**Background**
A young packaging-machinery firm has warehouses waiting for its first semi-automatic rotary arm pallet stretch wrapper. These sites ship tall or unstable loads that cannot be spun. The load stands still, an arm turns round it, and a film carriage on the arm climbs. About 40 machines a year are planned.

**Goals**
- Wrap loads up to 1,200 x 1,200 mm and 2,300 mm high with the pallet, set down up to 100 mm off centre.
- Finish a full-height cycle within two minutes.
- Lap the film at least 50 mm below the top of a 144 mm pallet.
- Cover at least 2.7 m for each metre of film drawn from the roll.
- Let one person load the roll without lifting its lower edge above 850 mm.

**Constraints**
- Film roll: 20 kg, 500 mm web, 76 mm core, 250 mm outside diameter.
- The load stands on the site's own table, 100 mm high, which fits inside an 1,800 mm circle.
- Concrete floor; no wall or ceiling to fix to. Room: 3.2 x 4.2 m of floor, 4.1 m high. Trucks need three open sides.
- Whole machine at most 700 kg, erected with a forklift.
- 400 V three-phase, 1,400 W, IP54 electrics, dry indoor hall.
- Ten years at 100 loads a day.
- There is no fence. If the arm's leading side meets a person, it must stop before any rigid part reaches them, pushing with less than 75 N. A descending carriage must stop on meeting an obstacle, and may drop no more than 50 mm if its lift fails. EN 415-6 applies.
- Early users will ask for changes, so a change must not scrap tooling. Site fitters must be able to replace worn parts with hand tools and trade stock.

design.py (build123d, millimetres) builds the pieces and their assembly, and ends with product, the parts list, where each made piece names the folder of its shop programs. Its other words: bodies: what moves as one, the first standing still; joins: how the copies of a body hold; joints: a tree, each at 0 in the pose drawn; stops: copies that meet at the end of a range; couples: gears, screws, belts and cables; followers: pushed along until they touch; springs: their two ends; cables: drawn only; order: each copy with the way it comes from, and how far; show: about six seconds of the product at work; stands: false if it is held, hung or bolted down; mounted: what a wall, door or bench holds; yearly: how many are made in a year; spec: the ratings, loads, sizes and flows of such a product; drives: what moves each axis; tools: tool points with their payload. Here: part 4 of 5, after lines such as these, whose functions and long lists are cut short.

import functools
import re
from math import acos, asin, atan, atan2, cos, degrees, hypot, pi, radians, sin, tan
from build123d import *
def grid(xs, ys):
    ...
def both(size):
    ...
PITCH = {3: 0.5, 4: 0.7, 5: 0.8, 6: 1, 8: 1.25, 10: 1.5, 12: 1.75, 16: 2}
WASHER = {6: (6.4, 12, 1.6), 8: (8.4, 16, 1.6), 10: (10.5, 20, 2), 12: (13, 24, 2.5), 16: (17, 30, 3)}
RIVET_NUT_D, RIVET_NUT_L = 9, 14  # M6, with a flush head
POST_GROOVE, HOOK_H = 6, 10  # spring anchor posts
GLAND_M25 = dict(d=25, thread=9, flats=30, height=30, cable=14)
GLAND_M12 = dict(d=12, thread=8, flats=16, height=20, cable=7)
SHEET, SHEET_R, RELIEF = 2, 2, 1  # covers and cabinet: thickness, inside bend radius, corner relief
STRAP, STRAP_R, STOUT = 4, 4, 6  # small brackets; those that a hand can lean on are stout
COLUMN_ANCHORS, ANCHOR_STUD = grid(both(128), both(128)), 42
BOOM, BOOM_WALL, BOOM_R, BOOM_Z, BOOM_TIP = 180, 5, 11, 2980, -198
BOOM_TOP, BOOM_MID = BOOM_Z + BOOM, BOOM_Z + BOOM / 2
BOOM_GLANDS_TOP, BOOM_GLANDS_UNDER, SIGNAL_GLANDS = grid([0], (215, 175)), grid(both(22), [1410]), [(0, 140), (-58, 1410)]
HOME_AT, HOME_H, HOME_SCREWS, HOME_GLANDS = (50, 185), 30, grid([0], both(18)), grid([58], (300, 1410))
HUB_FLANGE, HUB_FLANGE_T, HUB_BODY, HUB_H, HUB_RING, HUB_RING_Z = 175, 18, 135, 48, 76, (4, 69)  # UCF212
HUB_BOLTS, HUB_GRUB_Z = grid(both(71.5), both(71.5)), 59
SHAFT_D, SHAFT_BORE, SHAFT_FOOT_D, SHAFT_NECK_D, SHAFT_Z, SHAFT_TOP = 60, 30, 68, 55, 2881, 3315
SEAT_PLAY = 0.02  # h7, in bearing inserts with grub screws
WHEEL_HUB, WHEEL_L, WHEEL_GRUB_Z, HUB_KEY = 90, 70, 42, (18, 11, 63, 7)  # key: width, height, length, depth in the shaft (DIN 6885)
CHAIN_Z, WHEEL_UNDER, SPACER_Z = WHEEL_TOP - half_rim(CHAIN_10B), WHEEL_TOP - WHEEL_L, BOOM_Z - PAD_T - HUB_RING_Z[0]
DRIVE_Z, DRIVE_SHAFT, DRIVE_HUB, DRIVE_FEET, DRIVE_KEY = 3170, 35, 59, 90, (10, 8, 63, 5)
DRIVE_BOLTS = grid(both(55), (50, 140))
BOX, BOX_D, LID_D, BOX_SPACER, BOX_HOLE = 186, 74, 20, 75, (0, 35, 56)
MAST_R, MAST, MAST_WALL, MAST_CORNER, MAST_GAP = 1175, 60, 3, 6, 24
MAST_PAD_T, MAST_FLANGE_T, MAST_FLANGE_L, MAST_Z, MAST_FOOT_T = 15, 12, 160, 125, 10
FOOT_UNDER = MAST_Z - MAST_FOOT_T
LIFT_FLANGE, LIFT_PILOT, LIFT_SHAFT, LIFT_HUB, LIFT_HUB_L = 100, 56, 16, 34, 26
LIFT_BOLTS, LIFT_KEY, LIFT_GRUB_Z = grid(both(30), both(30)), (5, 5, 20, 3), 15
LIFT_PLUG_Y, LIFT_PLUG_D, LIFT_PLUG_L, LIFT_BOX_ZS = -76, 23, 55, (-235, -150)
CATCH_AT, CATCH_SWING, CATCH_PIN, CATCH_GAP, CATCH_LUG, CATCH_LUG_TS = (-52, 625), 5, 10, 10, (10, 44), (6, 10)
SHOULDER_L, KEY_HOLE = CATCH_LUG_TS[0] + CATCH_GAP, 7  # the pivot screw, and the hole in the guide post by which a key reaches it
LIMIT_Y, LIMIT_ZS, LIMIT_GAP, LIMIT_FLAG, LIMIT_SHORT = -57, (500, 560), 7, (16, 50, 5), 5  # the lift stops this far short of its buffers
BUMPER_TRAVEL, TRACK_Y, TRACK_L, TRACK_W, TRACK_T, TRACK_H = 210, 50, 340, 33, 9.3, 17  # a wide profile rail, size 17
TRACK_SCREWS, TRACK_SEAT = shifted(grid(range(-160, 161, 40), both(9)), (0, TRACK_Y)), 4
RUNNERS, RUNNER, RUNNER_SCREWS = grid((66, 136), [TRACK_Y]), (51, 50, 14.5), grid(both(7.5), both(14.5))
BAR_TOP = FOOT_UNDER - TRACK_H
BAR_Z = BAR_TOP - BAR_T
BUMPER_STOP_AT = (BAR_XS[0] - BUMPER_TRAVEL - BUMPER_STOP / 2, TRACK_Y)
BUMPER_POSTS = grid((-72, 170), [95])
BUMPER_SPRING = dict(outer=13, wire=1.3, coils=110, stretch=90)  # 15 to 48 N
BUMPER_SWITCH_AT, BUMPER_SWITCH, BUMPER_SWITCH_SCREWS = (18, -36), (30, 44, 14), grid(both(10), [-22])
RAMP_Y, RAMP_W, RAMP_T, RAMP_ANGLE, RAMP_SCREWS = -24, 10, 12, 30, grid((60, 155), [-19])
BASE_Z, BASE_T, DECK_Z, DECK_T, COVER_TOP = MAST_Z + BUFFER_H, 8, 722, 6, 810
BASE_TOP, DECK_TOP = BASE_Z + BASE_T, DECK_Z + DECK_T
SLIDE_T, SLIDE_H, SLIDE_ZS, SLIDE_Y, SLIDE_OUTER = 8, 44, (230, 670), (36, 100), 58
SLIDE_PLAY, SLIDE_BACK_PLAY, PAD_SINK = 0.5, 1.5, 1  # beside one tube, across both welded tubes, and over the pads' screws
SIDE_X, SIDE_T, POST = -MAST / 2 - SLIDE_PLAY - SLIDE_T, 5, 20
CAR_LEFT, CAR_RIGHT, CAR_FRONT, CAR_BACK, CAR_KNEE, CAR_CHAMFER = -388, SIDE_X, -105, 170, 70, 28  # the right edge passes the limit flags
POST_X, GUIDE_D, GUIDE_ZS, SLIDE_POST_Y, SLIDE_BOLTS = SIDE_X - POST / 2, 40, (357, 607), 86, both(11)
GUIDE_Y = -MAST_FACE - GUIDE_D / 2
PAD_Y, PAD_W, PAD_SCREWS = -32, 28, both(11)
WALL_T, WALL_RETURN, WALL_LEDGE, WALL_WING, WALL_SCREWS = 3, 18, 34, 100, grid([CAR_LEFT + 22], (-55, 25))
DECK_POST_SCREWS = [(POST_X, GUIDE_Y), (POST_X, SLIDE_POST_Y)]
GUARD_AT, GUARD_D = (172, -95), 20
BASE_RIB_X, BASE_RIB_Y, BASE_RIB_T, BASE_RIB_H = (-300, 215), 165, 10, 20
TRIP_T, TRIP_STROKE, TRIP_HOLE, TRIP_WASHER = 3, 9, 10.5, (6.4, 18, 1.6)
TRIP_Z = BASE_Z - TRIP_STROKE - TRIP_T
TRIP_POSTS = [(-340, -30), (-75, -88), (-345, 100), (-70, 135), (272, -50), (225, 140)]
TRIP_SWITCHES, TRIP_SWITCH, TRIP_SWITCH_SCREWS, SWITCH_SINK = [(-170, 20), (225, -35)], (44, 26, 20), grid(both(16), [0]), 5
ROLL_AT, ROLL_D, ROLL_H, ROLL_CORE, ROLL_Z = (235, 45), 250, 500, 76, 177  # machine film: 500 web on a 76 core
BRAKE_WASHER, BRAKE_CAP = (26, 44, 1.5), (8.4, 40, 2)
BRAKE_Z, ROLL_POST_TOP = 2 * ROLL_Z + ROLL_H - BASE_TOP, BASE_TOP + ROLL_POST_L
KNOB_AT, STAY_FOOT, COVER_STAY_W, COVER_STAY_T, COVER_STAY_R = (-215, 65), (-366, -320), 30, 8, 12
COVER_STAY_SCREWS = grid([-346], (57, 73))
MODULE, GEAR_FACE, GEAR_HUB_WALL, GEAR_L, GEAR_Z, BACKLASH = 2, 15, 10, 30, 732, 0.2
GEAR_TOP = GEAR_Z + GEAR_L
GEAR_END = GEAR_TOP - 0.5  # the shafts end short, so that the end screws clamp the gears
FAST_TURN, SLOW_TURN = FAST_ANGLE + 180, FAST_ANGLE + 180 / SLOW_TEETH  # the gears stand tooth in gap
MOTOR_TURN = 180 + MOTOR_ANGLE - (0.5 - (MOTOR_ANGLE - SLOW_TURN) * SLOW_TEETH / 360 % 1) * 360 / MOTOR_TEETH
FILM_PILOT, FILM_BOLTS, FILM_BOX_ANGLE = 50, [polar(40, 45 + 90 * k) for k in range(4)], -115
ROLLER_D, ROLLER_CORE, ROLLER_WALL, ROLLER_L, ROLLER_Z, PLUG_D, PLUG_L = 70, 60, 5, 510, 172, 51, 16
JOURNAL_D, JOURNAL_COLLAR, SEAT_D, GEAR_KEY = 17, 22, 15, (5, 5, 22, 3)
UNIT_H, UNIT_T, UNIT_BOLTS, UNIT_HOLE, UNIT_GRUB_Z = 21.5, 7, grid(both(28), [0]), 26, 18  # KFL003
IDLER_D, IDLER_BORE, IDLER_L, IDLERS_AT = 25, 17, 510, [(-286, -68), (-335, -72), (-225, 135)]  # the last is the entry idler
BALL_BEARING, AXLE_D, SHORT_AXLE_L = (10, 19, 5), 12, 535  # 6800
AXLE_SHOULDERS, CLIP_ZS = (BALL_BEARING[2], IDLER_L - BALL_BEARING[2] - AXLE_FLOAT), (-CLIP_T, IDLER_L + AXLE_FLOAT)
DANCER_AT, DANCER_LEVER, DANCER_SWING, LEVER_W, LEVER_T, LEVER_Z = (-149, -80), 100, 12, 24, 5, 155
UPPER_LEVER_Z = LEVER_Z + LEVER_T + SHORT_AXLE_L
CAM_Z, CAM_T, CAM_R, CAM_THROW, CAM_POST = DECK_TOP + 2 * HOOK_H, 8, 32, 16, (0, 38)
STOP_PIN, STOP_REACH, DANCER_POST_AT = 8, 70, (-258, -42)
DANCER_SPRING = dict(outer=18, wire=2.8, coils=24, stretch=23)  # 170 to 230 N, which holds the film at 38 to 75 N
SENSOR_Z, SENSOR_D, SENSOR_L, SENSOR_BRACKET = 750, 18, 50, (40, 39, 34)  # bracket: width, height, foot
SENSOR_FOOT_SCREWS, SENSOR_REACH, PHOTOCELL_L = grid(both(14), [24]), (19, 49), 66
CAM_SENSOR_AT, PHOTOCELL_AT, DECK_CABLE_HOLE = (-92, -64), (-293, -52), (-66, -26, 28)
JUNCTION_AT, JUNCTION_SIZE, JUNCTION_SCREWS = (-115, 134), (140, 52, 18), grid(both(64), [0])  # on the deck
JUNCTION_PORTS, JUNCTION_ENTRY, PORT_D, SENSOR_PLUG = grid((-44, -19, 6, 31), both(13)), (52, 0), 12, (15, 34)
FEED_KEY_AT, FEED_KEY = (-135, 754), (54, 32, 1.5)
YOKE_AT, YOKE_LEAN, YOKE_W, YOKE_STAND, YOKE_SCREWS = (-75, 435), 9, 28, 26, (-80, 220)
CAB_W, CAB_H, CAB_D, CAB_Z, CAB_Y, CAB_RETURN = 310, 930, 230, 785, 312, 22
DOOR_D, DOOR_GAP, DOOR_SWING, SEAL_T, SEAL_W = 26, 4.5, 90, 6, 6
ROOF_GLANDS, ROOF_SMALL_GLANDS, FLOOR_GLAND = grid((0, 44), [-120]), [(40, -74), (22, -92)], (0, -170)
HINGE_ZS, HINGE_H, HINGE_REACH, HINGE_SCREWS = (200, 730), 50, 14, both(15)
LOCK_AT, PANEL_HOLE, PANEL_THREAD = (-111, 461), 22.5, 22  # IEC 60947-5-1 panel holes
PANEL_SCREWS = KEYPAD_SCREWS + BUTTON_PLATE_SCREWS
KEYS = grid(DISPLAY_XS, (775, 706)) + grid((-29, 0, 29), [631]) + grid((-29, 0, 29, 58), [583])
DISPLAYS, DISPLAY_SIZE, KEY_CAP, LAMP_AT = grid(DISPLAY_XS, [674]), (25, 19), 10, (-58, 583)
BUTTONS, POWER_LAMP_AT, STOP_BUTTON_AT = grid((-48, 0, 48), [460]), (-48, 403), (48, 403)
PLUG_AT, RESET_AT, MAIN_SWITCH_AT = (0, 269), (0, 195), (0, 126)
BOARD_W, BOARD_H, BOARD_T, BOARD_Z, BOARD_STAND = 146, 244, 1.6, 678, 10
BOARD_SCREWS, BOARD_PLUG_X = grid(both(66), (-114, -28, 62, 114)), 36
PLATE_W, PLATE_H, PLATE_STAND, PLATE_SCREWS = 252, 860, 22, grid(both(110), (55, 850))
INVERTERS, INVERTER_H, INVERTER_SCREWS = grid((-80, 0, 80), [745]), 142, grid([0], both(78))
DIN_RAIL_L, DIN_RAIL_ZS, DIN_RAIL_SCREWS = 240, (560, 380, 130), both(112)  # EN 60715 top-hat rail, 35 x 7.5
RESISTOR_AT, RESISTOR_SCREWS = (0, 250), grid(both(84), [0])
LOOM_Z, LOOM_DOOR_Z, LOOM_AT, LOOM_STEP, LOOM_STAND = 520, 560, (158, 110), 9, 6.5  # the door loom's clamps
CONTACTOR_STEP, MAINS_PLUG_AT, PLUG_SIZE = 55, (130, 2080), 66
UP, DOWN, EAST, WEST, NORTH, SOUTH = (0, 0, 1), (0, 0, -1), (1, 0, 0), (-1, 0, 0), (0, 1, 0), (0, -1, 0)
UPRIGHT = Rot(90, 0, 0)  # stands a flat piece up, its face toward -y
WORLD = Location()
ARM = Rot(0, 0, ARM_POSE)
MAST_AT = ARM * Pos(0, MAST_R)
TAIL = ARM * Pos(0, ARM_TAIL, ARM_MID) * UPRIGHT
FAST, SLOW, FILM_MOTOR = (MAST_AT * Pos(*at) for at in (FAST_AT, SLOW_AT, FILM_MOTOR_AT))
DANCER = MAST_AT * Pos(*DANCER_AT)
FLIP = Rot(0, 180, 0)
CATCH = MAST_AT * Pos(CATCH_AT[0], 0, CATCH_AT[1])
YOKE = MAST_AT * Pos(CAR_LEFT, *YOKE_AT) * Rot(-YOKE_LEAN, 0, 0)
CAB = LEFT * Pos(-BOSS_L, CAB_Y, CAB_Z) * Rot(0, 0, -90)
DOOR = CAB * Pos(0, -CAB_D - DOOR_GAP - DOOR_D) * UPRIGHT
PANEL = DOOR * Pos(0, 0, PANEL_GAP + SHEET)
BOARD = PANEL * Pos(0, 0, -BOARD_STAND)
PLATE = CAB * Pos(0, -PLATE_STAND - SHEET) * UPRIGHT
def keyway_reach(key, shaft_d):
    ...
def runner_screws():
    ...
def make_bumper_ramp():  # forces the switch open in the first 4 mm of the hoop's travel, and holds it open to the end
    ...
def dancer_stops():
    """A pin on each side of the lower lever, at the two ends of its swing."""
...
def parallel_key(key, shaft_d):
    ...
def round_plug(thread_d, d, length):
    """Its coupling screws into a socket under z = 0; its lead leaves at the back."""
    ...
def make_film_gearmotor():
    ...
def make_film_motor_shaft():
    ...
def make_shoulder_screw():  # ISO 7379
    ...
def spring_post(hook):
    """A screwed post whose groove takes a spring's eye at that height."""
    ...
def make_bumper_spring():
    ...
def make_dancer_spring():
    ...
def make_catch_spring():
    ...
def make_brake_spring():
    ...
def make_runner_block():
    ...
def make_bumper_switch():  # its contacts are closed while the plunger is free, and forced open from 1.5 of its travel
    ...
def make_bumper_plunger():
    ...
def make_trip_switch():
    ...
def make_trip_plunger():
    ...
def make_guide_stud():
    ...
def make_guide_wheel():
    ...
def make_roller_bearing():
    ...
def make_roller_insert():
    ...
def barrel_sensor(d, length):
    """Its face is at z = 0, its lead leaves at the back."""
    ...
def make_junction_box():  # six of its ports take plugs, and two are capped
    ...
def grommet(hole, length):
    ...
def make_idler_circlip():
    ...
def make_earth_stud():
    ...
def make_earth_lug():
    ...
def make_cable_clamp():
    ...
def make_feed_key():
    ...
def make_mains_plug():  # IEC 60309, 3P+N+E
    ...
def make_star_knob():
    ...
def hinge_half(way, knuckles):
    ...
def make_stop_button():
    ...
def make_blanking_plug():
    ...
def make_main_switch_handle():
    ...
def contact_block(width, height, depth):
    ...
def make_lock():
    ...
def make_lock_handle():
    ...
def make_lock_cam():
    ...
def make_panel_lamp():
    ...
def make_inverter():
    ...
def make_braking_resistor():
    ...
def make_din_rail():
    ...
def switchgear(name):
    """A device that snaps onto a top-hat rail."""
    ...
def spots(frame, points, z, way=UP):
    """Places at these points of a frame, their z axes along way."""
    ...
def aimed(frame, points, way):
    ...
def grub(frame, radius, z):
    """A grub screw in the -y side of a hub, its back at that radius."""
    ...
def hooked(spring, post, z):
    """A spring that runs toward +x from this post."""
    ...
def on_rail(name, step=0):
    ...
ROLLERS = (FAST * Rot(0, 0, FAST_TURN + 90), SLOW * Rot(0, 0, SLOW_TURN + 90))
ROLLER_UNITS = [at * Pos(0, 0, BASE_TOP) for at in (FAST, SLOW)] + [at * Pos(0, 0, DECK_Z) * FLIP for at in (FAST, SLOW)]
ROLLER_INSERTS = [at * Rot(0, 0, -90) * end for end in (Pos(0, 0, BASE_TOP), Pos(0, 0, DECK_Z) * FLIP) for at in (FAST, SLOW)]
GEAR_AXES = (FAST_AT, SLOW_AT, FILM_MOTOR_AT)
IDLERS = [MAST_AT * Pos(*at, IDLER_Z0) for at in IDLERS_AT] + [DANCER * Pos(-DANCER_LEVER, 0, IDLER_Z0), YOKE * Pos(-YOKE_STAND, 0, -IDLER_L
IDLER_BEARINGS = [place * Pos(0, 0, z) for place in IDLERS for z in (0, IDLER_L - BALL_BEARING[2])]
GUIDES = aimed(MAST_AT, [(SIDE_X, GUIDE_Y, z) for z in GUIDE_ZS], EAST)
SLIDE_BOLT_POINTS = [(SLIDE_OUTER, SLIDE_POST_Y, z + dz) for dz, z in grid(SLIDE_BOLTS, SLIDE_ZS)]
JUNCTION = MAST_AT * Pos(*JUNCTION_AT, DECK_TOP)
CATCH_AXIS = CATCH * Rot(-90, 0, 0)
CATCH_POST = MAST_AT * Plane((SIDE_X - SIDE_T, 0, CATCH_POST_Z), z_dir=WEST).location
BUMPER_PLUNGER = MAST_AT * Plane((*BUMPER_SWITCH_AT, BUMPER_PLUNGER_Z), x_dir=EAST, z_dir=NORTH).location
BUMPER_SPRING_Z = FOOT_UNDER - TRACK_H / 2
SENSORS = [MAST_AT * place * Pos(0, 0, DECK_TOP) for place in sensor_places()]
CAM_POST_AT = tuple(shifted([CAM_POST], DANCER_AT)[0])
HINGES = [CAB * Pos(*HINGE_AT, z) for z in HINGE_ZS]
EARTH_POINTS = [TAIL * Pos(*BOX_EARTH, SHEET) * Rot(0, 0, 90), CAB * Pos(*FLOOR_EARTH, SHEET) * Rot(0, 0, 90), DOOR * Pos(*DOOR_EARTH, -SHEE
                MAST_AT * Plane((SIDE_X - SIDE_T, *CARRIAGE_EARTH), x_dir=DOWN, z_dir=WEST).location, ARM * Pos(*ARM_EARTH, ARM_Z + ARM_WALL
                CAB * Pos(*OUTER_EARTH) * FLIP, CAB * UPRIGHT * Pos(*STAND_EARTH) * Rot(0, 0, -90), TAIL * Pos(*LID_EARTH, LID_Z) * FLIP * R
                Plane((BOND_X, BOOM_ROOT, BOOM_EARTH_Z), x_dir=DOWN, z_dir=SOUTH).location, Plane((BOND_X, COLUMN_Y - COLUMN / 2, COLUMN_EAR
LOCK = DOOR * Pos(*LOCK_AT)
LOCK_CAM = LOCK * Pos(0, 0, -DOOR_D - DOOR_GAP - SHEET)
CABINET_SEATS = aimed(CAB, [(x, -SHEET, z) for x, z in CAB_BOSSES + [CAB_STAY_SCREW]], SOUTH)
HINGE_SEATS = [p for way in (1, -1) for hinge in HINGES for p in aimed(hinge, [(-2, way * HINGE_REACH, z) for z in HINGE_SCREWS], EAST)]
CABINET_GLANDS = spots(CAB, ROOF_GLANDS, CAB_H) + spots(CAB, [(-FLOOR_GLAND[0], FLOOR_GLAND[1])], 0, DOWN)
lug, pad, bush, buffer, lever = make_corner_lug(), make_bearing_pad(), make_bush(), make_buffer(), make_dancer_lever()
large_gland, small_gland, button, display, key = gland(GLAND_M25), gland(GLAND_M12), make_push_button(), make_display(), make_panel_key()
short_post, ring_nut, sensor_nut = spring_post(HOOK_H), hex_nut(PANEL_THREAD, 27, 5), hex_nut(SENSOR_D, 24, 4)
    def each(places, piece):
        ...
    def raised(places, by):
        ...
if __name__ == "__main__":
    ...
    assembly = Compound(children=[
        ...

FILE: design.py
        *each(spots(MAST_AT, TRACK_SCREWS, FOOT_UNDER - TRACK_SEAT, DOWN), standard("Track screw")),  # Track screw
        *each([MAST_AT * Pos(*at, FOOT_UNDER) for at in RUNNERS], make_runner_block()),  # Runner block
        *each(spots(MAST_AT, runner_screws(), BAR_Z, DOWN), standard("Runner screw")),  # Runner screw
        *each(spots(MAST_AT, [BUMPER_STOP_AT], MAST_Z, DOWN), standard("Bumper stop")),  # Bumper stop
        MAST_AT * Pos(0, 0, BAR_TOP) * make_bumper_ramp(),  # Bumper ramp-1
        *each(spots(MAST_AT, RAMP_SCREWS, BAR_Z, DOWN), standard("Ramp screw")),  # Ramp screw
        *each(spots(MAST_AT, BUMPER_POSTS[:1], BAR_TOP) + spots(MAST_AT, BUMPER_POSTS[1:], FOOT_UNDER, DOWN), spring_post(TRACK_H / 2)),  # Bumper post
        hooked(BUMPER_SPRING, BUMPER_POSTS[0], BUMPER_SPRING_Z) * make_bumper_spring(),  # Bumper spring-1
        MAST_AT * Pos(*BUMPER_SWITCH_AT, FOOT_UNDER) * make_bumper_switch(),  # Bumper switch-1
        BUMPER_PLUNGER * make_bumper_plunger(),  # Bumper plunger-1
        *each(spots(MAST_AT * Pos(*BUMPER_SWITCH_AT), BUMPER_SWITCH_SCREWS, FOOT_UNDER - BUMPER_SWITCH[2] + SWITCH_SINK, DOWN), standard("Switch screw")),  # Switch screw
        # ---- carriage frame and guides
        MAST_AT * Pos(0, 0, BASE_Z) * make_carriage_base(),  # Carriage base-1
        MAST_AT * Pos(0, BASE_RIB_Y, BASE_TOP) * UPRIGHT * make_base_rib(),  # Base rib-1
        MAST_AT * Pos(SIDE_X, 0, BASE_TOP) * make_carriage_side(),  # Carriage side-1
        MAST_AT * Pos(POST_X, GUIDE_Y, BASE_TOP) * make_guide_post(),  # Guide post-1
        MAST_AT * Pos(POST_X, SLIDE_POST_Y, BASE_TOP) * make_slide_post(),  # Slide post-1
        MAST_AT * Pos(CAR_LEFT, 0, BASE_TOP) * Rot(0, 0, -90) * UPRIGHT * make_carriage_wall(),  # Carriage wall-1
        *each(spots(MAST_AT, WALL_SCREWS, DECK_Z - WALL_T, DOWN) + aimed(YOKE, [(WALL_T, 0, along) for along in YOKE_SCREWS], EAST), standard("Wall nut")),  # Wall nut
        MAST_AT * Pos(*GUARD_AT, BASE_TOP) * make_guard_rod(),  # Guard rod-1
        MAST_AT * Pos(0, 0, DECK_Z) * make_carriage_deck(),  # Carriage deck-1
        *each(spots(MAST_AT, DECK_POST_SCREWS, DECK_TOP), standard("Deck bolt")),  # Deck bolt
        *each(spots(MAST_AT, WALL_SCREWS, DECK_TOP), standard("Deck screw")),  # Deck screw
        *each([MAST_AT * Pos(0, 0, z) for z in SLIDE_ZS], make_slide_block()),  # Slide block
        *each(aimed(MAST_AT, SLIDE_BOLT_POINTS, EAST), standard("Slide washer")),  # Slide washer
        *each(raised(aimed(MAST_AT, SLIDE_BOLT_POINTS, EAST), WASHER[8][2]), standard("Slide bolt")),  # Slide bolt
        *each([MAST_AT * Pos(SIDE_X, PAD_Y, z) for z in SLIDE_ZS], make_slide_pad()),  # Slide pad
        *each(aimed(MAST_AT, [(SIDE_X + SLIDE_T - PAD_SINK, PAD_Y, z + dz) for dz, z in grid(PAD_SCREWS, SLIDE_ZS)], EAST), standard("Pad screw")),  # Pad screw
        *each(GUIDES, make_guide_stud()),  # Guide stud
        *each(GUIDES, make_guide_wheel()),  # Guide wheel
        *each(aimed(MAST_AT, [(-MAST / 2 - LIMIT_GAP, LIMIT_Y, z) for z in LIMIT_ZS], WEST), barrel_sensor(12, 45)),  # Limit switch
        *each(aimed(MAST_AT, [(SIDE_X - SIDE_T, LIMIT_Y, z) for z in LIMIT_ZS], WEST), hex_nut(12, 17, 4)),  # Limit nut
        JUNCTION * make_junction_box(),  # Junction box-1
        *each(spots(JUNCTION, JUNCTION_SCREWS, JUNCTION_SIZE[2]), standard("Junction screw")),  # Junction screw
        *each(spots(JUNCTION, JUNCTION_PORTS[:6], JUNCTION_SIZE[2]), round_plug(PORT_D, *SENSOR_PLUG)),  # Sensor plug
        # ---- fall catch and trip plate
        CATCH * make_chain_anchor(),  # Chain anchor-1
        CATCH * Pos(0, -(CATCH_GAP + CATCH_LUG_TS[0]) / 2) * make_catch_lug(),  # Catch lug-1
        CATCH * Pos(0, (CATCH_GAP + CATCH_LUG_TS[1]) / 2) * make_catch_boss(),  # Catch boss-1
        CATCH_AXIS * Pos(0, 0, CATCH_GAP / 2 - SHOULDER_L) * FLIP * make_shoulder_screw(),  # Shoulder screw-1
        CATCH_POST * short_post,  # Spring post-1
        CATCH_POST * make_catch_spring(),  # Catch spring-1
        MAST_AT * Pos(0, 0, TRIP_Z) * make_trip_plate(),  # Trip plate-1
        *each(spots(MAST_AT, TRIP_POSTS, TRIP_Z), standard("Trip standoff")),  # Trip standoff
        *each(spots(MAST_AT, TRIP_POSTS, BASE_TOP), washer(*TRIP_WASHER)),  # Trip washer
        *each(spots(MAST_AT, TRIP_POSTS, BASE_TOP + TRIP_WASHER[2]), standard("Trip screw")),  # Trip screw
        *each([MAST_AT * Pos(*at, BASE_TOP) for at in TRIP_SWITCHES], make_trip_switch()),  # Trip switch
        *each(spots(MAST_AT, TRIP_SWITCHES, BASE_TOP, DOWN), make_trip_plunger()),  # Trip plunger
        *each(spots(MAST_AT, trip_switch_screws(), BASE_TOP + TRIP_SWITCH[2] - SWITCH_SINK), standard("Trip switch screw")),  # Trip switch screw
        # ---- stretch rollers and their drive
        *each(ROLLER_UNITS, make_roller_bearing()),  # Roller bearing
        *each(ROLLER_INSERTS, make_roller_insert()),  # Roller insert
        *each([grub(insert, (JOURNAL_D - SEAT_PLAY) / 2 + 4, UNIT_GRUB_Z) for insert in ROLLER_INSERTS], standard("Roller grub")),  # Roller grub
        *each([p for unit in ROLLER_UNITS for p in spots(unit, UNIT_BOLTS, UNIT_T)], standard("Unit screw")),  # Unit screw
        *each(raised(ROLLERS, ROLLER_Z), make_roller_tube()),  # Roller tube
        *each(raised(ROLLERS, ROLLER_Z), make_roller_sleeve()),  # Roller sleeve
        *each([roller * Pos(0, 0, ROLLER_Z) * FLIP for roller in ROLLERS], make_lower_journal()),  # Lower journal
        *each(raised(ROLLERS, ROLLER_Z + ROLLER_L), make_upper_journal()),  # Upper journal
        *each(raised(ROLLERS, GEAR_Z + GEAR_L / 2), parallel_key(GEAR_KEY, SEAT_D)),  # Gear key
        FAST * Pos(0, 0, GEAR_Z) * Rot(0, 0, FAST_TURN) * make_fast_gear(),  # Fast gear-1
        SLOW * Pos(0, 0, GEAR_Z) * Rot(0, 0, SLOW_TURN) * make_slow_gear(),  # Slow gear-1
        FILM_MOTOR * Pos(0, 0, GEAR_Z) * Rot(0, 0, MOTOR_TURN) * make_motor_gear(),  # Motor gear-1
        *each(spots(MAST_AT, GEAR_AXES, GEAR_TOP), washer(6.4, 30, 1.5)),  # Gear washer
        *each(spots(MAST_AT, GEAR_AXES, GEAR_TOP + 1.5), standard("Gear screw")),  # Gear screw
        FILM_MOTOR * Pos(0, 0, DECK_Z) * make_film_gearmotor(),  # Film gearmotor-1
        FILM_MOTOR * Pos(0, 0, DECK_Z) * Rot(0, 0, MOTOR_TURN + 90) * make_film_motor_shaft(),  # Film motor shaft-1
        *each(spots(FILM_MOTOR, FILM_BOLTS, DECK_TOP), standard("Film motor screw")),  # Film motor screw
        # ---- idlers, dancer and slanted roller
        *each(IDLERS, make_idler_tube()),  # Idler tube
        *each(IDLERS[:3], make_long_axle()),  # Long axle
        *each(IDLERS[3:], make_short_axle()),  # Short axle
        *each(IDLER_BEARINGS, sleeve(BALL_BEARING[0], 12.9, (0, BALL_BEARING[2]))),  # Idler inner ring
        *each(IDLER_BEARINGS, sleeve(13, BALL_BEARING[1], (0, BALL_BEARING[2]))),  # Idler outer ring
        *each([place * Pos(0, 0, z) for place in IDLERS for z in CLIP_ZS], make_idler_circlip()),  # Idler circlip
        *each(spots(MAST_AT, IDLERS_AT, BASE_Z, DOWN), standard("Axle screw")),  # Axle screw
        *each(spots(MAST_AT, IDLERS_AT, DECK_TOP), standard("Axle cap screw")),  # Axle cap screw
        DANCER * Pos(0, 0, LEVER_Z) * lever,  # Dancer lever-1
        DANCER * Pos(0, 0, UPPER_LEVER_Z + LEVER_T) * Rot(180, 0, 0) * lever,  # Dancer lever-2
        *each(spots(DANCER, [(-DANCER_LEVER, 0)], LEVER_Z, DOWN) + spots(DANCER, [(-DANCER_LEVER, 0)], UPPER_LEVER_Z + LEVER_T), standard("Axle screw")),  # Axle screw
        DANCER * Pos(0, 0, BASE_TOP) * make_dancer_shaft(),  # Dancer shaft-1
        *each([DANCER * Pos(0, 0, BASE_TOP), DANCER * Pos(0, 0, DECK_Z) * FLIP], bush),  # Dancer bush
        DANCER * Pos(0, 0, CAM_Z) * make_dancer_cam(),  # Dancer cam-1
        DANCER * Pos(0, 0, CAM_Z + CAM_T) * sleeve(5.3, 15, (0, 1.2)),  # Cam washer-1
        DANCER * Pos(0, 0, CAM_Z + CAM_T + 1.2) * standard("Cam screw"),  # Cam screw-1
        *each(spots(MAST_AT, dancer_stops(), BASE_Z), standard("Stop pin")),  # Stop pin
        *each(spots(MAST_AT, [CAM_POST_AT], CAM_Z, DOWN) + spots(MAST_AT, [DANCER_POST_AT], DECK_TOP), short_post),  # Spring post
        hooked(DANCER_SPRING, DANCER_POST_AT, DECK_TOP + HOOK_H) * make_dancer_spring(),  # Dancer spring-1

        *each(SENSORS, make_sensor_bracket()),  # Sensor bracket
        *each(spots(MAST_AT, sensor_screws(), DECK_TOP + SHEET), standard("Sensor screw")),  # Sensor screw
        *each(aimed(SENSORS[0], [(0, -SENSOR_REACH[0], SENSOR_Z - DECK_TOP)], NORTH), barrel_sensor(SENSOR_D, SENSOR_L)),  # Cam sensor
        *each(aimed(SENSORS[1], [(0, -SENSOR_REACH[1], SENSOR_Z - DECK_TOP)], NORTH), barrel_sensor(SENSOR_D, PHOTOCELL_L)),  # Photocell
        *each([sensor * Pos(0, y, SENSOR_Z - DECK_TOP) * UPRIGHT for sensor in SENSORS for y in (0, SHEET + 4)], sensor_nut),  # Sensor nut
        YOKE * make_roller_yoke(),  # Roller yoke-1
        *each(aimed(YOKE, [(-STOUT, 0, along) for along in YOKE_SCREWS], WEST), standard("Yoke screw")),  # Yoke screw
        *each([YOKE * Pos(-YOKE_STAND, 0) * turn * Pos(0, 0, SHORT_AXLE_L / 2 + STOUT) for turn in (WORLD, FLIP)], standard("Axle cap screw")),  # Axle cap screw
        # ---- cover and film roll
        MAST_AT * Pos(0, KNOB_AT[1], DECK_TOP) * make_cover_stay(),  # Cover stay-1
        *each(spots(MAST_AT, COVER_STAY_SCREWS, DECK_TOP + COVER_STAY_T), standard("Stay screw")),  # Stay screw
        MAST_AT * Pos(0, 0, COVER_TOP) * make_carriage_cover(),  # Carriage cover-1
        *each(spots(MAST_AT, [KNOB_AT], COVER_TOP) + spots(MAST_AT, [ROLL_AT], ROLL_POST_TOP + BRAKE_CAP[2]), make_star_knob()),  # Star knob
        MAST_AT * Pos(FEED_KEY_AT[0], CAR_FRONT, FEED_KEY_AT[1]) * UPRIGHT * make_feed_key(),  # Feed key-1
        MAST_AT * Pos(*ROLL_AT, BASE_TOP) * make_roll_post(),  # Roll post-1
        *each(spots(MAST_AT, [ROLL_AT], BASE_Z, DOWN), standard("Post screw")),  # Post screw
        *each(spots(MAST_AT, [ROLL_AT], ROLL_Z) + spots(MAST_AT, [ROLL_AT], ROLL_Z + ROLL_H, DOWN), make_roll_cone()),  # Roll cone
        MAST_AT * Pos(*ROLL_AT, ROLL_Z) * sleeve(ROLL_CORE, ROLL_D, (0, ROLL_H)),  # Film roll-1
        MAST_AT * Pos(*ROLL_AT, BRAKE_Z) * washer(*BRAKE_WASHER),  # Brake washer-1
        MAST_AT * Pos(*ROLL_AT, BRAKE_Z + BRAKE_WASHER[2]) * make_brake_spring(),  # Brake spring-1
        MAST_AT * Pos(*ROLL_AT, ROLL_POST_TOP) * washer(*BRAKE_CAP),  # Brake cap-1
        # ---- cabinet
        CAB * make_cabinet_shell(),  # Cabinet shell-1
        CAB * Pos(0, 0, CAB_H) * make_cabinet_roof(),  # Cabinet roof-1
        CAB * FLIP * make_cabinet_floor(),  # Cabinet floor-1
        *each(CABINET_SEATS, standard("Cabinet washer")),  # Cabinet washer
        *each(raised(CABINET_SEATS, WASHER[8][2]), standard("Cabinet screw")),  # Cabinet screw
        CABINET_SEATS[-1] * Pos(0, 0, -SHEET - STRAP) * FLIP * standard("Cabinet nut"),  # Cabinet nut-1
        *each(CABINET_GLANDS, large_gland),  # Gland
        *each([place * Pos(0, 0, -SHEET) * FLIP for place in CABINET_GLANDS], hex_nut(GLAND_M25["d"], GLAND_M25["flats"], 5)),  # Gland nut
        *each(spots(CAB, ROOF_SMALL_GLANDS, CAB_H) + spots(WORLD, HOME_GLANDS + SIGNAL_GLANDS[1:], BOOM_Z, DOWN) + spots(WORLD, SIGNAL_GLANDS[:1], BOOM_TOP), small_gland),  # Small gland
        *each(spots(CAB, ROOF_SMALL_GLANDS, CAB_H - SHEET, DOWN), hex_nut(GLAND_M12["d"], GLAND_M12["flats"], 4)),  # Small gland nut
        *each(aimed(CAB, [(x, 0, z) for x, z in PLATE_SCREWS], SOUTH), standard("Plate standoff")),  # Plate standoff
        PLATE * make_mounting_plate(),  # Mounting plate-1
        *each(spots(PLATE, PLATE_SCREWS, 0), standard("Plate screw")),  # Plate screw
        *each([PLATE * Pos(*at) for at in INVERTERS], make_inverter()),  # Inverter
        PLATE * Pos(*RESISTOR_AT) * make_braking_resistor(),  # Braking resistor-1
        *each([PLATE * Pos(0, z) for z in DIN_RAIL_ZS], make_din_rail()),  # Din rail
        *each(spots(PLATE, plate_screws(), 3) + spots(PLATE, grid(DIN_RAIL_SCREWS, DIN_RAIL_ZS), 1), standard("Device screw")),  # Device screw
        *each(spots(PLATE, plate_screws() + grid(DIN_RAIL_SCREWS, DIN_RAIL_ZS), -SHEET, DOWN), standard("Device nut")),  # Device nut
        on_rail("Power supply") * switchgear("Power supply"),  # Power supply-1
        on_rail("Controller") * switchgear("Controller"),  # Controller-1
        on_rail("Safety relay") * switchgear("Safety relay"),  # Safety relay-1
        on_rail("Main breaker") * switchgear("Main breaker"),  # Main breaker-1
        on_rail("Control breaker") * switchgear("Control breaker"),  # Control breaker-1
        *each([on_rail("Contactor", step) for step in (0, CONTACTOR_STEP)], switchgear("Contactor")),  # Contactor
        on_rail("Terminal strip") * switchgear("Terminal strip"),  # Terminal strip-1
        CAB * Pos(0, -CAB_D, CAB_H / 2) * UPRIGHT * make_door_seal(),  # Door seal-1
        *each(HINGES, hinge_half(1, [(-HINGE_H / 2, -9), (9, HINGE_H / 2)])),  # Hinge
        *each(HINGES, hinge_half(-1, [both(8.8)])),  # Hinge leaf
        *each(HINGE_SEATS, standard("Hinge screw")),  # Hinge screw
        *each([seat * Pos(0, 0, -3 - SHEET) * FLIP for seat in HINGE_SEATS], standard("Hinge nut")),  # Hinge nut
        Plane((*MAINS_PLUG_AT, PLUG_SIZE / 2), z_dir=EAST).location * make_mains_plug(),  # Mains plug-1
        # ---- what guards and earths the wiring
        TAIL * Pos(*BOX_HOLE[:2], SHEET) * grommet(BOX_HOLE[2], SHEET + 2),  # Box grommet-1
        MAST_AT * Pos(*DECK_CABLE_HOLE[:2], DECK_TOP) * grommet(DECK_CABLE_HOLE[2], DECK_T + 2),  # Deck grommet-1
        *each(EARTH_POINTS, make_earth_stud()),  # Earth stud
        *each(raised(EARTH_POINTS, 1.5), make_earth_lug()),  # Earth lug
        *each(raised(EARTH_POINTS, 2.5), standard("Earth nut")),  # Earth nut
        *each([PLATE * Pos(CAB_W / 2 - SHEET, LOOM_Z, LOOM_AT[0]) * Rot(0, -90, 0), DOOR * Pos(LOOM_AT[1], LOOM_DOOR_Z, -SHEET) * FLIP], make_cable_clamp()),  # Cable clamp
        # ---- door
        DOOR * make_door(),  # Door-1
        DOOR * Pos(0, CAB_H / 2, -DOOR_D) * make_door_frame(),  # Door frame-1
        *each(spots(DOOR, PANEL_SCREWS, -SHEET, DOWN), standard("Panel nut")),  # Panel nut
        DOOR * make_panel_seal(),  # Panel seal-1
        PANEL * make_panel(),  # Panel-1
        PANEL * make_button_plate(),  # Button plate-1
        PANEL * Pos(0, BOARD_Z) * make_panel_foil(),  # Panel foil-1
        *each(spots(PANEL, PANEL_SCREWS, 0), standard("Panel screw")),  # Panel screw
        *each(spots(PANEL * Pos(0, BOARD_Z), BOARD_SCREWS, 0, DOWN), standard("Board standoff")),  # Board standoff
        BOARD * Pos(0, BOARD_Z, -BOARD_T) * make_panel_board(),  # Panel board-1
        *each(spots(BOARD * Pos(0, BOARD_Z), BOARD_SCREWS, -BOARD_T, DOWN), standard("Board screw")),  # Board screw
        *each([BOARD * Pos(*at) for at in DISPLAYS], display),  # Display
        *each([BOARD * Pos(*at) for at in KEYS], key),  # Panel key
        BOARD * Pos(*LAMP_AT) * make_panel_lamp(),  # Panel lamp-1
        PANEL * Pos(*BUTTONS[0]) * button,  # Blue button-1
        PANEL * Pos(*BUTTONS[1]) * button,  # Red button-1
        PANEL * Pos(*BUTTONS[2]) * button,  # Black button-1
        PANEL * Pos(*POWER_LAMP_AT) * button,  # Power lamp-1
        PANEL * Pos(*STOP_BUTTON_AT) * make_stop_button(),  # Emergency stop-1
        DOOR * Pos(*RESET_AT) * button,  # Blue button-2
        *each([PANEL * Pos(*at, -SHEET) for at in BUTTONS + [POWER_LAMP_AT, STOP_BUTTON_AT]] + [DOOR * Pos(*RESET_AT, -SHEET)], contact_block(30, 40, 42)),  # Contact block
        DOOR * Pos(*MAIN_SWITCH_AT) * make_main_switch_handle(),  # Main switch handle-1
        DOOR * Pos(*MAIN_SWITCH_AT, -SHEET) * contact_block(54, 60, 62),  # Main switch-1
        DOOR * Pos(*PLUG_AT) * make_blanking_plug(),  # Blanking plug-1
        LOCK * make_lock(),  # Lock-1
        LOCK * make_lock_handle(),  # Lock handle-1
        LOCK_CAM * make_lock_cam(),  # Lock cam-1
        LOCK_CAM * Pos(0, 0, -3) * FLIP * sleeve(6.4, 18, (0, 1.6)),  # Lock washer-1
        LOCK_CAM * Pos(0, 0, -4.6) * FLIP * standard("Lock screw"),  # Lock screw-1
        *each(spots(DOOR, [PLUG_AT, LOCK_AT], -SHEET, DOWN), ring_nut),  # Ring nut
    ])


# ======== The product ========
BLUE, YELLOW, GREY, ZINC, BLACK = "#26385e paint", "#dcb914 paint", "#b4b5ab paint", "zinc steel", "black plastic"
S235, S355, DC01, TURNING_STEEL, ALUMINIUM, ACETAL = "mild steel S235", "structural steel S355", "steel DC01", "free-cutting steel 11SMnPb30", "aluminium 6061-T6", "acetal (POM)"
MADE = [
    (S235, BLUE, "Column, Column foot, Column cap, Leg, Brace, Left link, Right link, Toe foot, Toe plate, Lower rail, Upper rail, Cabinet boss, Boom channel, Boom top, Root plate, "
                 "Clamp strap, Gusset, Gusset cover, Bearing pad, Torque stay, Motor pad, Motor foot, Motor plate, Take up lug, Corner lug, Cable guard"),
    (S235, YELLOW, "Arm sleeve, Clamp plate, Mast pad, Front mast tube, Rear mast tube, Mast flange, Mast rib, Mast tie, Mast foot, Top stop, Buffer lug, Limit flag, "
                   "Carriage base, Base rib, Carriage deck, Carriage side, Guide post, Slide post, Carriage wall, Catch lug, Catch boss"),
    (S235, GREY, "Cabinet stay, Dancer lever"), (S235, "dark grey paint", "Dancer shaft"),
    (S355, BLUE, "Shaft flange"), (S355, YELLOW, "Arm tube, Catch ladder, Guard rod"), (S355, ZINC, "Lift cradle"), (S355, "blackened steel", "Hollow shaft"),
    (S235, ZINC, "Home flag, Duct bracket, Idler fork, Dancer cam, Roller yoke, Cover stay, Sprocket spacer"), (S235, "blackened steel", "Hoop peg"),
    ("wear steel 450 HB", "blackened steel", "Chain anchor"), ("steel C45", "blackened steel", "Motor gear, Slow gear, Fast gear"),
    (DC01, YELLOW, "Arm cap, Carriage cover"), (DC01, "#d5dee0 paint", "Tip cover"), (DC01, BLUE, "Hatch cover"), (DC01, ZINC, "Sensor bracket"),
    (DC01, GREY, "Terminal box, Terminal lid, Cabinet shell, Cabinet roof, Cabinet floor, Door, Door frame, Panel, Button plate"), ("PET", "clear", "Panel foil"),
    ("galvanised steel DX51D", ZINC, "Mounting plate"),
    (TURNING_STEEL, ZINC, "Thrust collar, Lower journal, Upper journal, Long axle, Short axle, Roll post"),
    (ALUMINIUM, "aluminium", "Roller tube, Idler tube"), ("aluminium 6063-T6", "aluminium", "Duct"),
    ("aluminium 5052-H32", "#dcdee0 paint", "Bumper hoop"), ("aluminium 5052-H32", "aluminium", "Bumper bar, Bumper ramp, Trip plate"),
    (ACETAL, "white plastic", "Slide block, Slide pad, Roll cone"),
    ("rubber NBR", "black rubber", "Roller sleeve"), ("rubber EPDM", "black rubber", "Panel seal"), ("foam", "dark grey foam", "Door seal, Lid seal"),
    ("spring steel", "blackened steel", "Bumper spring, Dancer spring, Catch spring, Brake spring"), ("FR4", "green plastic", "Panel board"), (S235, BLUE, "Boom bulkhead")]


def thread(male, d, pitch, start, end):
    return {"male": male, "d": d, "pitch": pitch, "from": list(start), "to": list(end)}


def axial(male, d, pitch, z0, z1):
    return thread(male, d, pitch, (0, 0, z0), (0, 0, z1))


def grub_thread(d, inner, outer, z):
    return thread(False, d, PITCH[d], (0, -outer, z), (0, -inner, z))


def bought(name, material, finish, grams=None, *threads):
    return {"bought": name, "material": material, "finish": finish, **({"grams": grams} if grams else {}), **({"threads": list(threads)} if threads else {})}


ARM_DRIVE = "helical geared motor with 7 Nm fast-closing brake, 400 V 0.55 kW, 76:1, 18 rpm, 280 Nm, foot mounted"
LIFT_DRIVE = "planetary geared motor with brake, 400 V 0.18 kW, 60:1, 23 rpm, 63 Nm, flange mounted"
FILM_DRIVE = "helical geared motor, 400 V 0.25 kW, 10:1, 138 rpm, 16 Nm, flange mounted"
HUB_UNIT, ROLLER_UNIT = "flange bearing unit UCF212, sealed", "flange bearing unit KFL003, sealed"
SLIP_RING, IDLER_UNIT = "enclosed slip ring, 24 ways in two screened groups, 400 V 10 A, IP55", "idler sprocket 06B-1, 15 teeth, with sealed ball bearing"
GUIDE_UNIT, HINGE_UNIT, LOCK_UNIT = "track roller 40 x 20 with polyamide tyre and M10 stud", "cabinet hinge 50 x 44 with stop", "quarter-turn cabinet lock with handle and detent"
CARRIER, MOTOR_GREY, DEVICE_GREY = "cable carrier chain 18 x 25, radius 55", "#566270 paint", "light grey plastic"
BUMPER_SWITCH_UNIT, TRIP_SWITCH_UNIT = "roller plunger safety switch, two positive-opening contacts, 24 V", "overtravel plunger safety switch, two positive-opening contacts, 24 V"
NECK, NECK_NUT = axial(True, PANEL_THREAD, 1.5, 0, -16), axial(False, PANEL_THREAD, 1.5, 0, -16)
BOUGHT = {
    "Floor anchor": bought("bonded anchor stud M16", "steel", ZINC, None, axial(True, 16, 2, 0, ANCHOR_STUD)),
    "Hub bearing": bought(HUB_UNIT, "cast iron", "#3c4f70 paint", 2700),
    "Hub insert": bought(HUB_UNIT, "steel", "steel", 1500, grub_thread(8, SHAFT_D / 2, HUB_RING / 2, HUB_GRUB_Z)),
    "Locknut": bought("self-locking bearing locknut KM12, M60 x 2", "steel", "steel", None, axial(False, SHAFT_D - SEAT_PLAY, 2, 0, 11)),
    "Arm sprocket": bought("sprocket 10B-2, 27 teeth, bore 60 with keyway", "steel", "blackened steel", None, grub_thread(8, keyway_reach(HUB_KEY, SHAFT_D), WHEEL_HUB / 2, WHEEL_GRUB_Z)),
    "Arm pinion": bought("sprocket 10B-2, 15 teeth, bore 35 with keyway", "steel", "blackened steel", None, grub_thread(8, keyway_reach(DRIVE_KEY, DRIVE_SHAFT), DRIVE_HUB / 2, WHEEL_GRUB_Z)),
    "Lift sprocket": bought("sprocket 06B-1, 15 teeth, bore 16 with keyway", "steel", "blackened steel", None, grub_thread(5, keyway_reach(LIFT_KEY, LIFT_SHAFT), LIFT_HUB / 2, LIFT_GRUB_Z)),
    "Hub key": bought("parallel key DIN 6885 A 18 x 11 x 63", "steel", "steel"), "Gear key": bought("parallel key DIN 6885 A 5 x 5 x 22", "steel", "steel"),
    "Arm chain": bought("roller chain 10B-2, 68 links", "steel", "blackened steel", 2000), "Lift chain": bought("roller chain 06B-1, 541 links with two connecting links", "steel", "blackened steel", 2100),
    "Rivet nut": bought("blind rivet nut M6, knurled, with a flush head", "steel", ZINC, None, axial(False, 6, 1, 0, RIVET_NUT_L)),
    "Tension washer": bought("wedge lock washer pair M8", "steel", ZINC),
    "Junction box": bought("sensor distribution box, 8 ports M12, 24 V, IP67, with a screened 12-core carrier cable", "PA6", "grey plastic", 200,
                           *[thread(False, PORT_D, 1, (*at, JUNCTION_SIZE[2]), (*at, JUNCTION_SIZE[2] - 10)) for at in JUNCTION_PORTS[:6]]),
    "Sensor plug": bought("keyed plug M12, 5 poles, 24 V", "PA6", BLACK, 12, axial(True, PORT_D, 1, 0, -8)),
    "Lift plug": bought("keyed motor plug M23, 6 poles, 400 V", "zinc", "chrome", 90, axial(True, LIFT_PLUG_D, 1, 0, -8)),
    "Box grommet": bought("push-in membrane grommet for a 56 hole", "rubber", "black rubber"),
    "Deck grommet": bought("push-in membrane grommet for a 28 hole", "rubber", "black rubber"), "Cable clamp": bought("self-adhesive flat cable clamp, 45 wide", "PA6", "grey plastic"),
    "Earth stud": bought("weld stud M4 x 10 for earthing", "steel", "steel", None, axial(True, 4, 0.7, 1.5, 10)), "Earth lug": bought("toothed ring cable lug M4", "copper", "tin"),
    "Feed key": bought("self-adhesive membrane key 54 x 32, 24 V", "PET", BLACK), "Mains plug": bought("IEC 60309 plug, 5 poles, 400 V 16 A", "PA6", "red plastic", 180),
    "Idler sprocket": bought(IDLER_UNIT, "steel", "blackened steel"), "Idler hub": bought(IDLER_UNIT, "steel", "steel"),
    "Arm gearmotor": bought(ARM_DRIVE, "cast iron", MOTOR_GREY, 24000, *[thread(False, 10, 1.5, (x, DRIVE_FEET, z), (x, DRIVE_FEET - 22, z)) for x, z in DRIVE_BOLTS]),
    "Arm motor shaft": bought(ARM_DRIVE, "steel", "steel", None, axial(False, 12, 1.75, WHEEL_UNDER + 0.5 - DRIVE_Z, WHEEL_UNDER + 28.5 - DRIVE_Z)),
    "Lift gearmotor": bought(LIFT_DRIVE, "aluminium", MOTOR_GREY, 8000, *[thread(False, 6, 1, (*at, 0), (*at, -12)) for at in LIFT_BOLTS],
                             thread(False, LIFT_PLUG_D, 1, (0, LIFT_PLUG_Y, LIFT_BOX_ZS[0]), (0, LIFT_PLUG_Y, LIFT_BOX_ZS[0] + 10))),
    "Lift motor shaft": bought(LIFT_DRIVE, "steel", "steel"),
    "Film gearmotor": bought(FILM_DRIVE, "aluminium", "#7d7f7c paint", 7500, *[thread(False, 6, 1, (*at, 0), (*at, -14)) for at in FILM_BOLTS]),
    "Film motor shaft": bought(FILM_DRIVE, "steel", "steel", None, axial(False, 6, 1, GEAR_END - DECK_Z, GEAR_END - 14 - DECK_Z)),
    "Slip ring": bought(SLIP_RING, "aluminium", "#232a38 paint", 3600), "Slip ring rotor": bought(SLIP_RING, "steel", "steel", 1800),
    "Gland": bought("cable gland M25 x 1.5", "PA6", "grey plastic", None, axial(True, GLAND_M25["d"], 1.5, 0, -GLAND_M25["thread"])),
    "Small gland": bought("cable gland M12 x 1.5", "PA6", "grey plastic", None, axial(True, GLAND_M12["d"], 1.5, 0, -GLAND_M12["thread"])),
    "Gland nut": bought("gland lock nut M25 x 1.5", "PA6", "grey plastic", None, axial(False, GLAND_M25["d"], 1.5, 0, 5)),
    "Small gland nut": bought("gland lock nut M12 x 1.5", "PA6", "grey plastic", None, axial(False, GLAND_M12["d"], 1.5, 0, 4)),
    "Home switch": bought("inductive proximity switch, block form, 24 V, range 15 mm", "PA6", BLACK, 90),
    "Limit switch": bought("inductive proximity switch M12 x 1, 24 V, range 4 mm", "brass", "chrome", 40, axial(True, 12, 1, 0, 37)),
    "Cam sensor": bought("analogue inductive sensor M18 x 1, 24 V, 0 to 8 mm", "brass", "chrome", 70, axial(True, SENSOR_D, 1, 0, SENSOR_L - 8)),
    "Photocell": bought("diffuse photocell M18 x 1, 24 V, range 1 m", "PA6", BLACK, 40, axial(True, SENSOR_D, 1, 0, PHOTOCELL_L - 8)),
    "Sensor nut": bought("sensor lock nut M18 x 1", "brass", "chrome", None, axial(False, SENSOR_D, 1, 0, 4)),
    "Limit nut": bought("sensor lock nut M12 x 1", "brass", "chrome", None, axial(False, 12, 1, 0, 4)),
    "Bumper switch": bought(BUMPER_SWITCH_UNIT, "zinc", "#7f9fb8 paint", 90), "Bumper plunger": bought(BUMPER_SWITCH_UNIT, "steel", "steel"),
    "Trip switch": bought(TRIP_SWITCH_UNIT, "zinc", "#7f9fb8 paint", 100), "Trip plunger": bought(TRIP_SWITCH_UNIT, "steel", "steel"),
    "Bumper track": bought("wide profile rail, size 17, 340 long", "steel", "steel"),
    "Runner block": bought("sealed ball runner block for a wide profile rail, size 17, 9.6 kN static", "steel", "steel", 120,
                           *[thread(False, 4, 0.7, (*at, -TRACK_H), (*at, 5 - TRACK_H)) for at in RUNNER_SCREWS]),
    "Box spacer": bought("hexagon spacer M6 x 75, male and female", "steel", ZINC, None, axial(True, 6, 1, 0, -10), axial(False, 6, 1, BOX_SPACER, BOX_SPACER - 12)),
    "Arm terminals": bought("three-level terminal block, 27 ways, 400 V 16 A", "PA6", "grey plastic", 200),
    "Buffer": bought("rubber buffer 25 x 15 with M6 stud", "rubber", "black rubber", None, axial(True, 6, 1, 0, -7)),
    "Shoulder screw": bought("shoulder screw ISO 7379, 10 x 16, M8", "steel", "blackened steel", None, axial(True, 8, 1.25, -SHOULDER_L, -SHOULDER_L - 13)),
    "Spring post": bought("spring anchor post M6 x 15", "steel", ZINC, None, axial(True, 6, 1, 0, -6)),
    "Bumper post": bought("spring anchor post M6 x 13.5", "steel", ZINC, None, axial(True, 6, 1, 0, -6)),
    "Carrier strand": bought(CARRIER, "PA6", BLACK, 500), "Carrier bend": bought(CARRIER, "PA6", BLACK, 60),
    "Carrier end": bought("end link for " + CARRIER, "PA6", BLACK, 20),
    "Guide stud": bought(GUIDE_UNIT, "steel", ZINC, None, axial(True, 10, 1.5, 0, -17)), "Guide wheel": bought(GUIDE_UNIT, "PA6", BLACK),
    "Roller bearing": bought(ROLLER_UNIT, "zinc", "zinc", 70), "Roller insert": bought(ROLLER_UNIT, "steel", "steel", 50, grub_thread(4, JOURNAL_D / 2, 12.5, UNIT_GRUB_Z)),
    "Idler inner ring": {"bought": "BEARING 6800"}, "Idler outer ring": {"bought": "BEARING 6800"},
    "Idler circlip": {**bought("circlip DIN 471, 10 x 1", "spring steel", "blackened steel"), "flexible": True},
    "Dancer bush": bought("flanged plain bush 12 x 14 x 7", "bronze", "bronze"),
    "Gear washer": bought("wide washer 6.4 x 30 x 1.5", "steel", ZINC), "Cam washer": bought("wide washer ISO 7093, 5.3 x 15", "steel", ZINC),
    "Lock washer": bought("wide washer ISO 7093, 6.4 x 18", "steel", ZINC), "Trip washer": bought("wide washer ISO 7093, 6.4 x 18", "steel", ZINC),
    "Pinion washer": bought("wide washer ISO 7094, 13.5 x 44", "steel", ZINC),
    "Brake washer": bought("thrust washer 26 x 44 x 1.5", "steel", "steel"), "Brake cap": bought("wide washer 8.4 x 40 x 2", "steel", ZINC),
    "Star knob": bought("star knob 42 with M8 x 10 stud", "PA6", BLACK, 30, axial(True, 8, 1.25, 0, -10)),
    "Film roll": {**bought("stretch film roll 500 x 250 on a 76 core", "LDPE", "#dfe2e4 plastic", 19000), "prop": True},
    "Inverter": bought("frequency inverter 400 V 0.75 kW 2.2 A with brake output and two-channel safe torque off", "ABS", "dark grey plastic", 800),
    "Braking resistor": bought("braking resistor 400 ohm 100 W", "aluminium", "aluminium", 300), "Din rail": bought("top-hat rail 35 x 7.5, 240 long", "steel", ZINC),
    "Power supply": bought("rail power supply 230 V to 24 V 5 A", "aluminium", "aluminium", 550),
    "Controller": bought("compact PLC 24 V, 14 inputs, 10 outputs, 2 analogue inputs, RS-485", "ABS", "dark grey plastic", 400),
    "Safety relay": bought("two-channel safety relay 24 V with manual reset and two output groups", "PA6", "yellow plastic", 300),
    "Main breaker": bought("circuit breaker, 3 poles, 400 V C10", "PA6", DEVICE_GREY, 350), "Control breaker": bought("circuit breaker, 1 pole, 230 V C2", "PA6", DEVICE_GREY, 120),
    "Contactor": bought("contactor, 4 poles, 400 V 9 A, coil 24 V", "PA6", DEVICE_GREY, 320),
    "Terminal strip": bought("rail terminal strip, 28 two-level ways with earth terminals, 400 V 24 A", "PA6", "grey plastic", 300),
    "Hinge": bought(HINGE_UNIT, "zinc", "grey paint"), "Hinge leaf": bought(HINGE_UNIT, "zinc", "grey paint"),
    "Lock": bought(LOCK_UNIT, "PA6", BLACK, None, NECK),
    "Lock handle": bought(LOCK_UNIT, "PA6", BLACK, None, axial(False, 6, 1, -DOOR_D - DOOR_GAP - SHEET - 2.8, -DOOR_D - DOOR_GAP - SHEET + 9.2)),
    "Lock cam": bought("lock cam, 34 long, square 8", "steel", ZINC), "Ring nut": bought("panel nut M22 x 1.5", "PA6", BLACK, None, axial(False, PANEL_THREAD, 1.5, 0, 5)),
    "Blue button": bought("push button 22 mm, blue", "PA6", "#27367e plastic", 20, NECK), "Red button": bought("lit push button 22 mm, red, 24 V", "PA6", "#e03a30 plastic", 20, NECK),
    "Black button": bought("push button 22 mm, black", "PA6", BLACK, 20, NECK), "Power lamp": bought("pilot lamp 22 mm, white, 24 V", "PC", "white plastic", 20, NECK),
    "Emergency stop": bought("emergency stop mushroom button 22 mm, latching", "PA6", "#a8201a plastic", 40, NECK),
    "Contact block": bought("contact and lamp block with fixing ring, two channels, 24 V", "PA6", "dark grey plastic", 35, NECK_NUT),
    "Main switch handle": bought("main switch handle 60 x 56, lockable", "PA6", BLACK, 50, NECK),
    "Main switch": bought("main switch, 3 poles, 400 V 16 A", "PA6", "dark grey plastic", 150, NECK_NUT),
    "Blanking plug": bought("blanking plug 22 mm", "PA6", DEVICE_GREY, 6, NECK),
    "Display": bought("two-digit LED display 14 mm, red", "PC", "#f0485a plastic", 4), "Panel key": bought("tactile key switch 12 x 12 with cap", "PA6", "#5c5f58 plastic", 1),
    "Panel lamp": bought("LED 5 mm, amber, 10 mA", "PC", "#f0a838 plastic", 1)}


def point(frame, *at):
    return [round(v, 3) for v in (frame * Pos(*at)).position]


def heading(frame, way):
    return [round(v, 5) for v in (frame * Pos(*way)).position - frame.position]


def named(text):
    """Copies by name: "Leg-2", a run "Hub bolt-1..4", or "Column" for Column-1."""
    runs = [re.fullmatch(r"(.+?)(?:-(\d+)(?:\.\.(\d+))?)?", item).groups() for item in text.split(", ")]
    return [f"{name}-{k}" for name, first, last in runs for k in range(int(first or 1), int(last or first or 1) + 1)]


def put(text, way=None, travel=60, frame=WORLD, **more):
    names = [text] if text.startswith("@") else named(text)
    return {"put": names, **({"from": heading(frame, way), "travel": travel} if way else {}), **more}


def led(text, frame, *moves):
    """Put in by several straight moves, which are listed from its place outward."""
    return put(text, path=[heading(frame, move) for move in moves])


def group(name, *steps):
    return {"group": name, "steps": list(steps)}


def within(*steps):
    return [name for step in steps for name in (within(*step["steps"]) if "group" in step else step["put"]) if not name.startswith("@")]


def joined(how, *pairs):
    """Each pair is one copy and the copies that are joined to it."""
    return [[named(first)[0], other, how] for first, others in pairs for other in named(others)]


def idler(k, axle):
    low, high = 2 * k - 1, 2 * k
    return group(f"idler {k}", put(f"Idler tube-{k}"), put(f"Idler inner ring-{low}, Idler outer ring-{low}", DOWN, 20, IDLERS[k - 1]),
                 put(axle, UP, 600, IDLERS[k - 1]), put(f"Idler inner ring-{high}, Idler outer ring-{high}", UP, 60, IDLERS[k - 1]),
                 put(f"Idler circlip-{low}", DOWN, 30, IDLERS[k - 1]), put(f"Idler circlip-{high}", UP, 45, IDLERS[k - 1]))


def stretch_roller(k):
    return group(f"roller {k}", put(f"Roller tube-{k}"), put(f"Roller sleeve-{k}", in_place="poured"), put(f"Lower journal-{k}", DOWN, 30), put(f"Upper journal-{k}", UP, 30))


STAND_STEPS = [
    put("Column foot"), put("Column", UP), put("Column cap", UP), put("Leg-1", UP), put("Leg-2", UP), put("Toe foot-1..2", DOWN, 10), put("Toe plate-1..2", UP, 200),
    put("Brace-1..2", UP), put("Left link, Right link", UP, 120), put("Lower rail, Upper rail", DOWN), put("Cabinet boss-1..3", SOUTH, 60, CAB), put("Cabinet stay", SOUTH, 20, CAB),
    put("Earth stud-7", SOUTH, 10, CAB), put("Earth lug-7", SOUTH, 15, CAB), put("Earth nut-7", SOUTH, 15, CAB),
    *[put(f"Earth {piece}-10", SOUTH, 15) for piece in ("stud", "lug", "nut")],
    put("Floor anchor-1..8", UP, 45), put("Anchor washer-1..8", UP, 35), put("Anchor nut-1..8", UP, 30)]
BOOM_STEPS = group(
    "boom", put("Boom channel"), put("Boom bulkhead", UP, 190), group("boom top", put("Boom top"), put("Cable guard", DOWN, 10)), put("@boom top", UP, 70), put("Root plate", NORTH),
    *[put(f"Earth {piece}-9", SOUTH, 15) for piece in ("stud", "lug", "nut")], put("Bearing pad-1", UP), put("Bearing pad-2", DOWN), put("Torque stay", UP), put("Motor pad", UP), put("Take up lug", UP),
    put("Gusset-1..2", UP), put("Gusset cover", UP), put("Corner lug-1..4", SOUTH, 20),
    put("Hub dowel-1..2", UP, 15), put("Hub dowel-3..4", DOWN, 15), put("Hub bearing-1, Hub insert-1", UP, 20), put("Hub washer-1..4", UP, 10), put("Hub bolt-1..4", UP, 40),
    put("Arm sprocket", path=[[0, 0, -30], [0, -300, 0]]),
    group("spindle", put("Hollow shaft"), put("Shaft flange", UP, 450), put("Hub bearing-2, Hub insert-2", UP, 430), put("Sprocket spacer", UP, 360), put("Hub key", SOUTH, 15, ARM)),
    put("@spindle", DOWN, 440),
    *[led(f"Hub {piece}-{k}, Hub {piece}-{k + 2}", WORLD, (0, 0, -36), (aside, 0, 0)) for piece in ("washer", "bolt") for k, aside in ((5, 80), (6, -80))], put("Wheel grub", SOUTH, 15, ARM),
    put("Thrust collar", UP, 80), put("Locknut", UP, 45), put("Hub grub-1..2", SOUTH, 15, ARM),
    group("arm drive", put("Motor foot"), put("Motor plate", UP), put("Arm gearmotor, Arm motor shaft", SOUTH, 20), put("Drive washer-1..4", NORTH, 10),
          put("Gearbox bolt-1..4", NORTH, 40), put("Arm pinion", DOWN, 75), put("Pinion washer", DOWN, 10), put("Pinion screw", DOWN, 30), put("Pinion grub", SOUTH, 15),
          put("Take up bolt", NORTH, 20)),
    put("@arm drive", UP, 120), put("Arm chain", in_place="threaded"), put("Drive washer-5..8", UP, 10), put("Foot bolt-1..4", UP, 35),
    put("Hatch cover", EAST, 10), put("Hatch screw-1..4", EAST, 15),
    put("Gland-1..2, Small gland-7", UP, 15), put("Gland-3..4, Small gland-4..6", DOWN, 15), put("Slip ring, Slip ring rotor", UP, 50), put("Spigot grub", SOUTH, 15, ARM),
    put("Home switch", DOWN, 10), put("Home switch screw-1..2", DOWN, 40), put("Tip cover", SOUTH, 10), put("Cover screw-1..4", SOUTH, 15))
CLAMP_STEPS = [put("@boom", SOUTH, 100), put("Boom bolt-1..6", SOUTH, 245), put("Clamp strap-1..3", NORTH, 40), put("Boom washer-1..6", NORTH, 40), put("Boom nut-1..6", NORTH, 35)]
ARM_STEPS = group(
    "arm", put("Arm tube"), put("Arm sleeve-1..4", UP, 185), put("Mast pad", DOWN, 20), put("Corner lug-5..8", SOUTH, 20, ARM), put("Corner lug-9..10", NORTH, 20, ARM),
    *[led(f"Earth {piece}-5", ARM, (0, 0, 20), (0, -60, 0)) for piece in ("stud", "lug", "nut")],
    group("lift drive", put("Lift cradle"), put("Lift gearmotor, Lift motor shaft", SOUTH, 60, ARM), put("Lift motor screw-1..4", NORTH, 20, ARM),
          put("Lift sprocket", NORTH, 32, ARM), put("Lift grub", UP, 10), put("Lift plug", SOUTH, 15, ARM)),
    put("@lift drive", NORTH, 520, ARM), put("Cradle screw-1..4", DOWN, 35), put("Gland-5, Small gland-1", DOWN, 15), put("Home flag", UP, 10), put("Flag screw-1..2", UP, 15),
    group("terminal box", put("Terminal box"), put("Earth stud-1", UP, 80, TAIL), put("Terminal nut-1..2", DOWN, 10, TAIL), put("Box grommet", UP, 80, TAIL),
          put("Earth lug-1", UP, 80, TAIL), put("Earth nut-1", UP, 80, TAIL)),
    put("@terminal box", SOUTH, 10, ARM), put("Box washer-1..4", SOUTH, 80, ARM), put("Box spacer-1..4", SOUTH, 85, ARM), put("Arm terminals", SOUTH, 80, ARM), put("Terminal screw-1..2", SOUTH, 80, ARM))
TRIP_STEPS = group("trip plate", put("Trip plate"), put("Trip standoff-1..6", DOWN, 25))
CARRIAGE_STEPS = group(
    "carriage", put("Carriage base"), put("Base rib", UP, 10), put("Guide post, Slide post", UP), put("Carriage side", WEST, 20, ARM), put("Catch lug, Catch boss", WEST, 10, ARM),
    group("wall", put("Carriage wall"), led("Wall nut-1..2", ARM, (0, 0, -10), (40, 0, 0)), put("Wall nut-3..4", EAST, 40, ARM)), put("@wall", UP),
    put("Guard rod", UP), *[led(f"Earth {piece}-4", ARM, (-20, 0, 0), (0, -100, 0)) for piece in ("stud", "lug", "nut")],
    put("Spring post-1", WEST, 10, ARM), put("Catch spring", WEST, 20, ARM),
    put("Trip switch-1, Trip plunger-1", UP, 20), put("Trip switch-2, Trip plunger-2", UP, 20), put("Trip switch screw-1..4", UP, 25), put("Roll post", UP, 10), put("Post screw", DOWN, 30),
    put("Slide pad-1..2", EAST, 10, ARM), put("Pad screw-1..4", EAST, 15, ARM), put("Limit switch-1..2", WEST, 15, ARM), put("Limit nut-1..2", WEST, 45, ARM),
    put("Dancer bush-1, Stop pin-1..2", UP, 10),
    put("Roller bearing-1, Roller insert-1", UP, 10), put("Roller bearing-2, Roller insert-2", UP, 10), put("Unit screw-1..4", UP, 15),
    stretch_roller(1), put("@roller 1", UP, 600), stretch_roller(2), put("@roller 2", UP, 600),
    *[step for k in (1, 2, 3) for step in (idler(k, f"Long axle-{k}"), put(f"@idler {k}", UP, 600))], put("Axle screw-1..3", DOWN, 20),
    TRIP_STEPS, put("@trip plate", DOWN, 25), put("Trip washer-1..6", UP, 10), put("Trip screw-1..6", UP, 15),
    group("dancer", put("Dancer shaft"), put("Dancer lever-1", DOWN, 25), put("Dancer lever-2", UP, 70),
          idler(4, "Short axle-1"), put("@idler 4", WEST, 40, ARM), put("Axle screw-4", DOWN, 20), put("Axle screw-5", UP, 20)),
    put("@dancer", UP, 600),
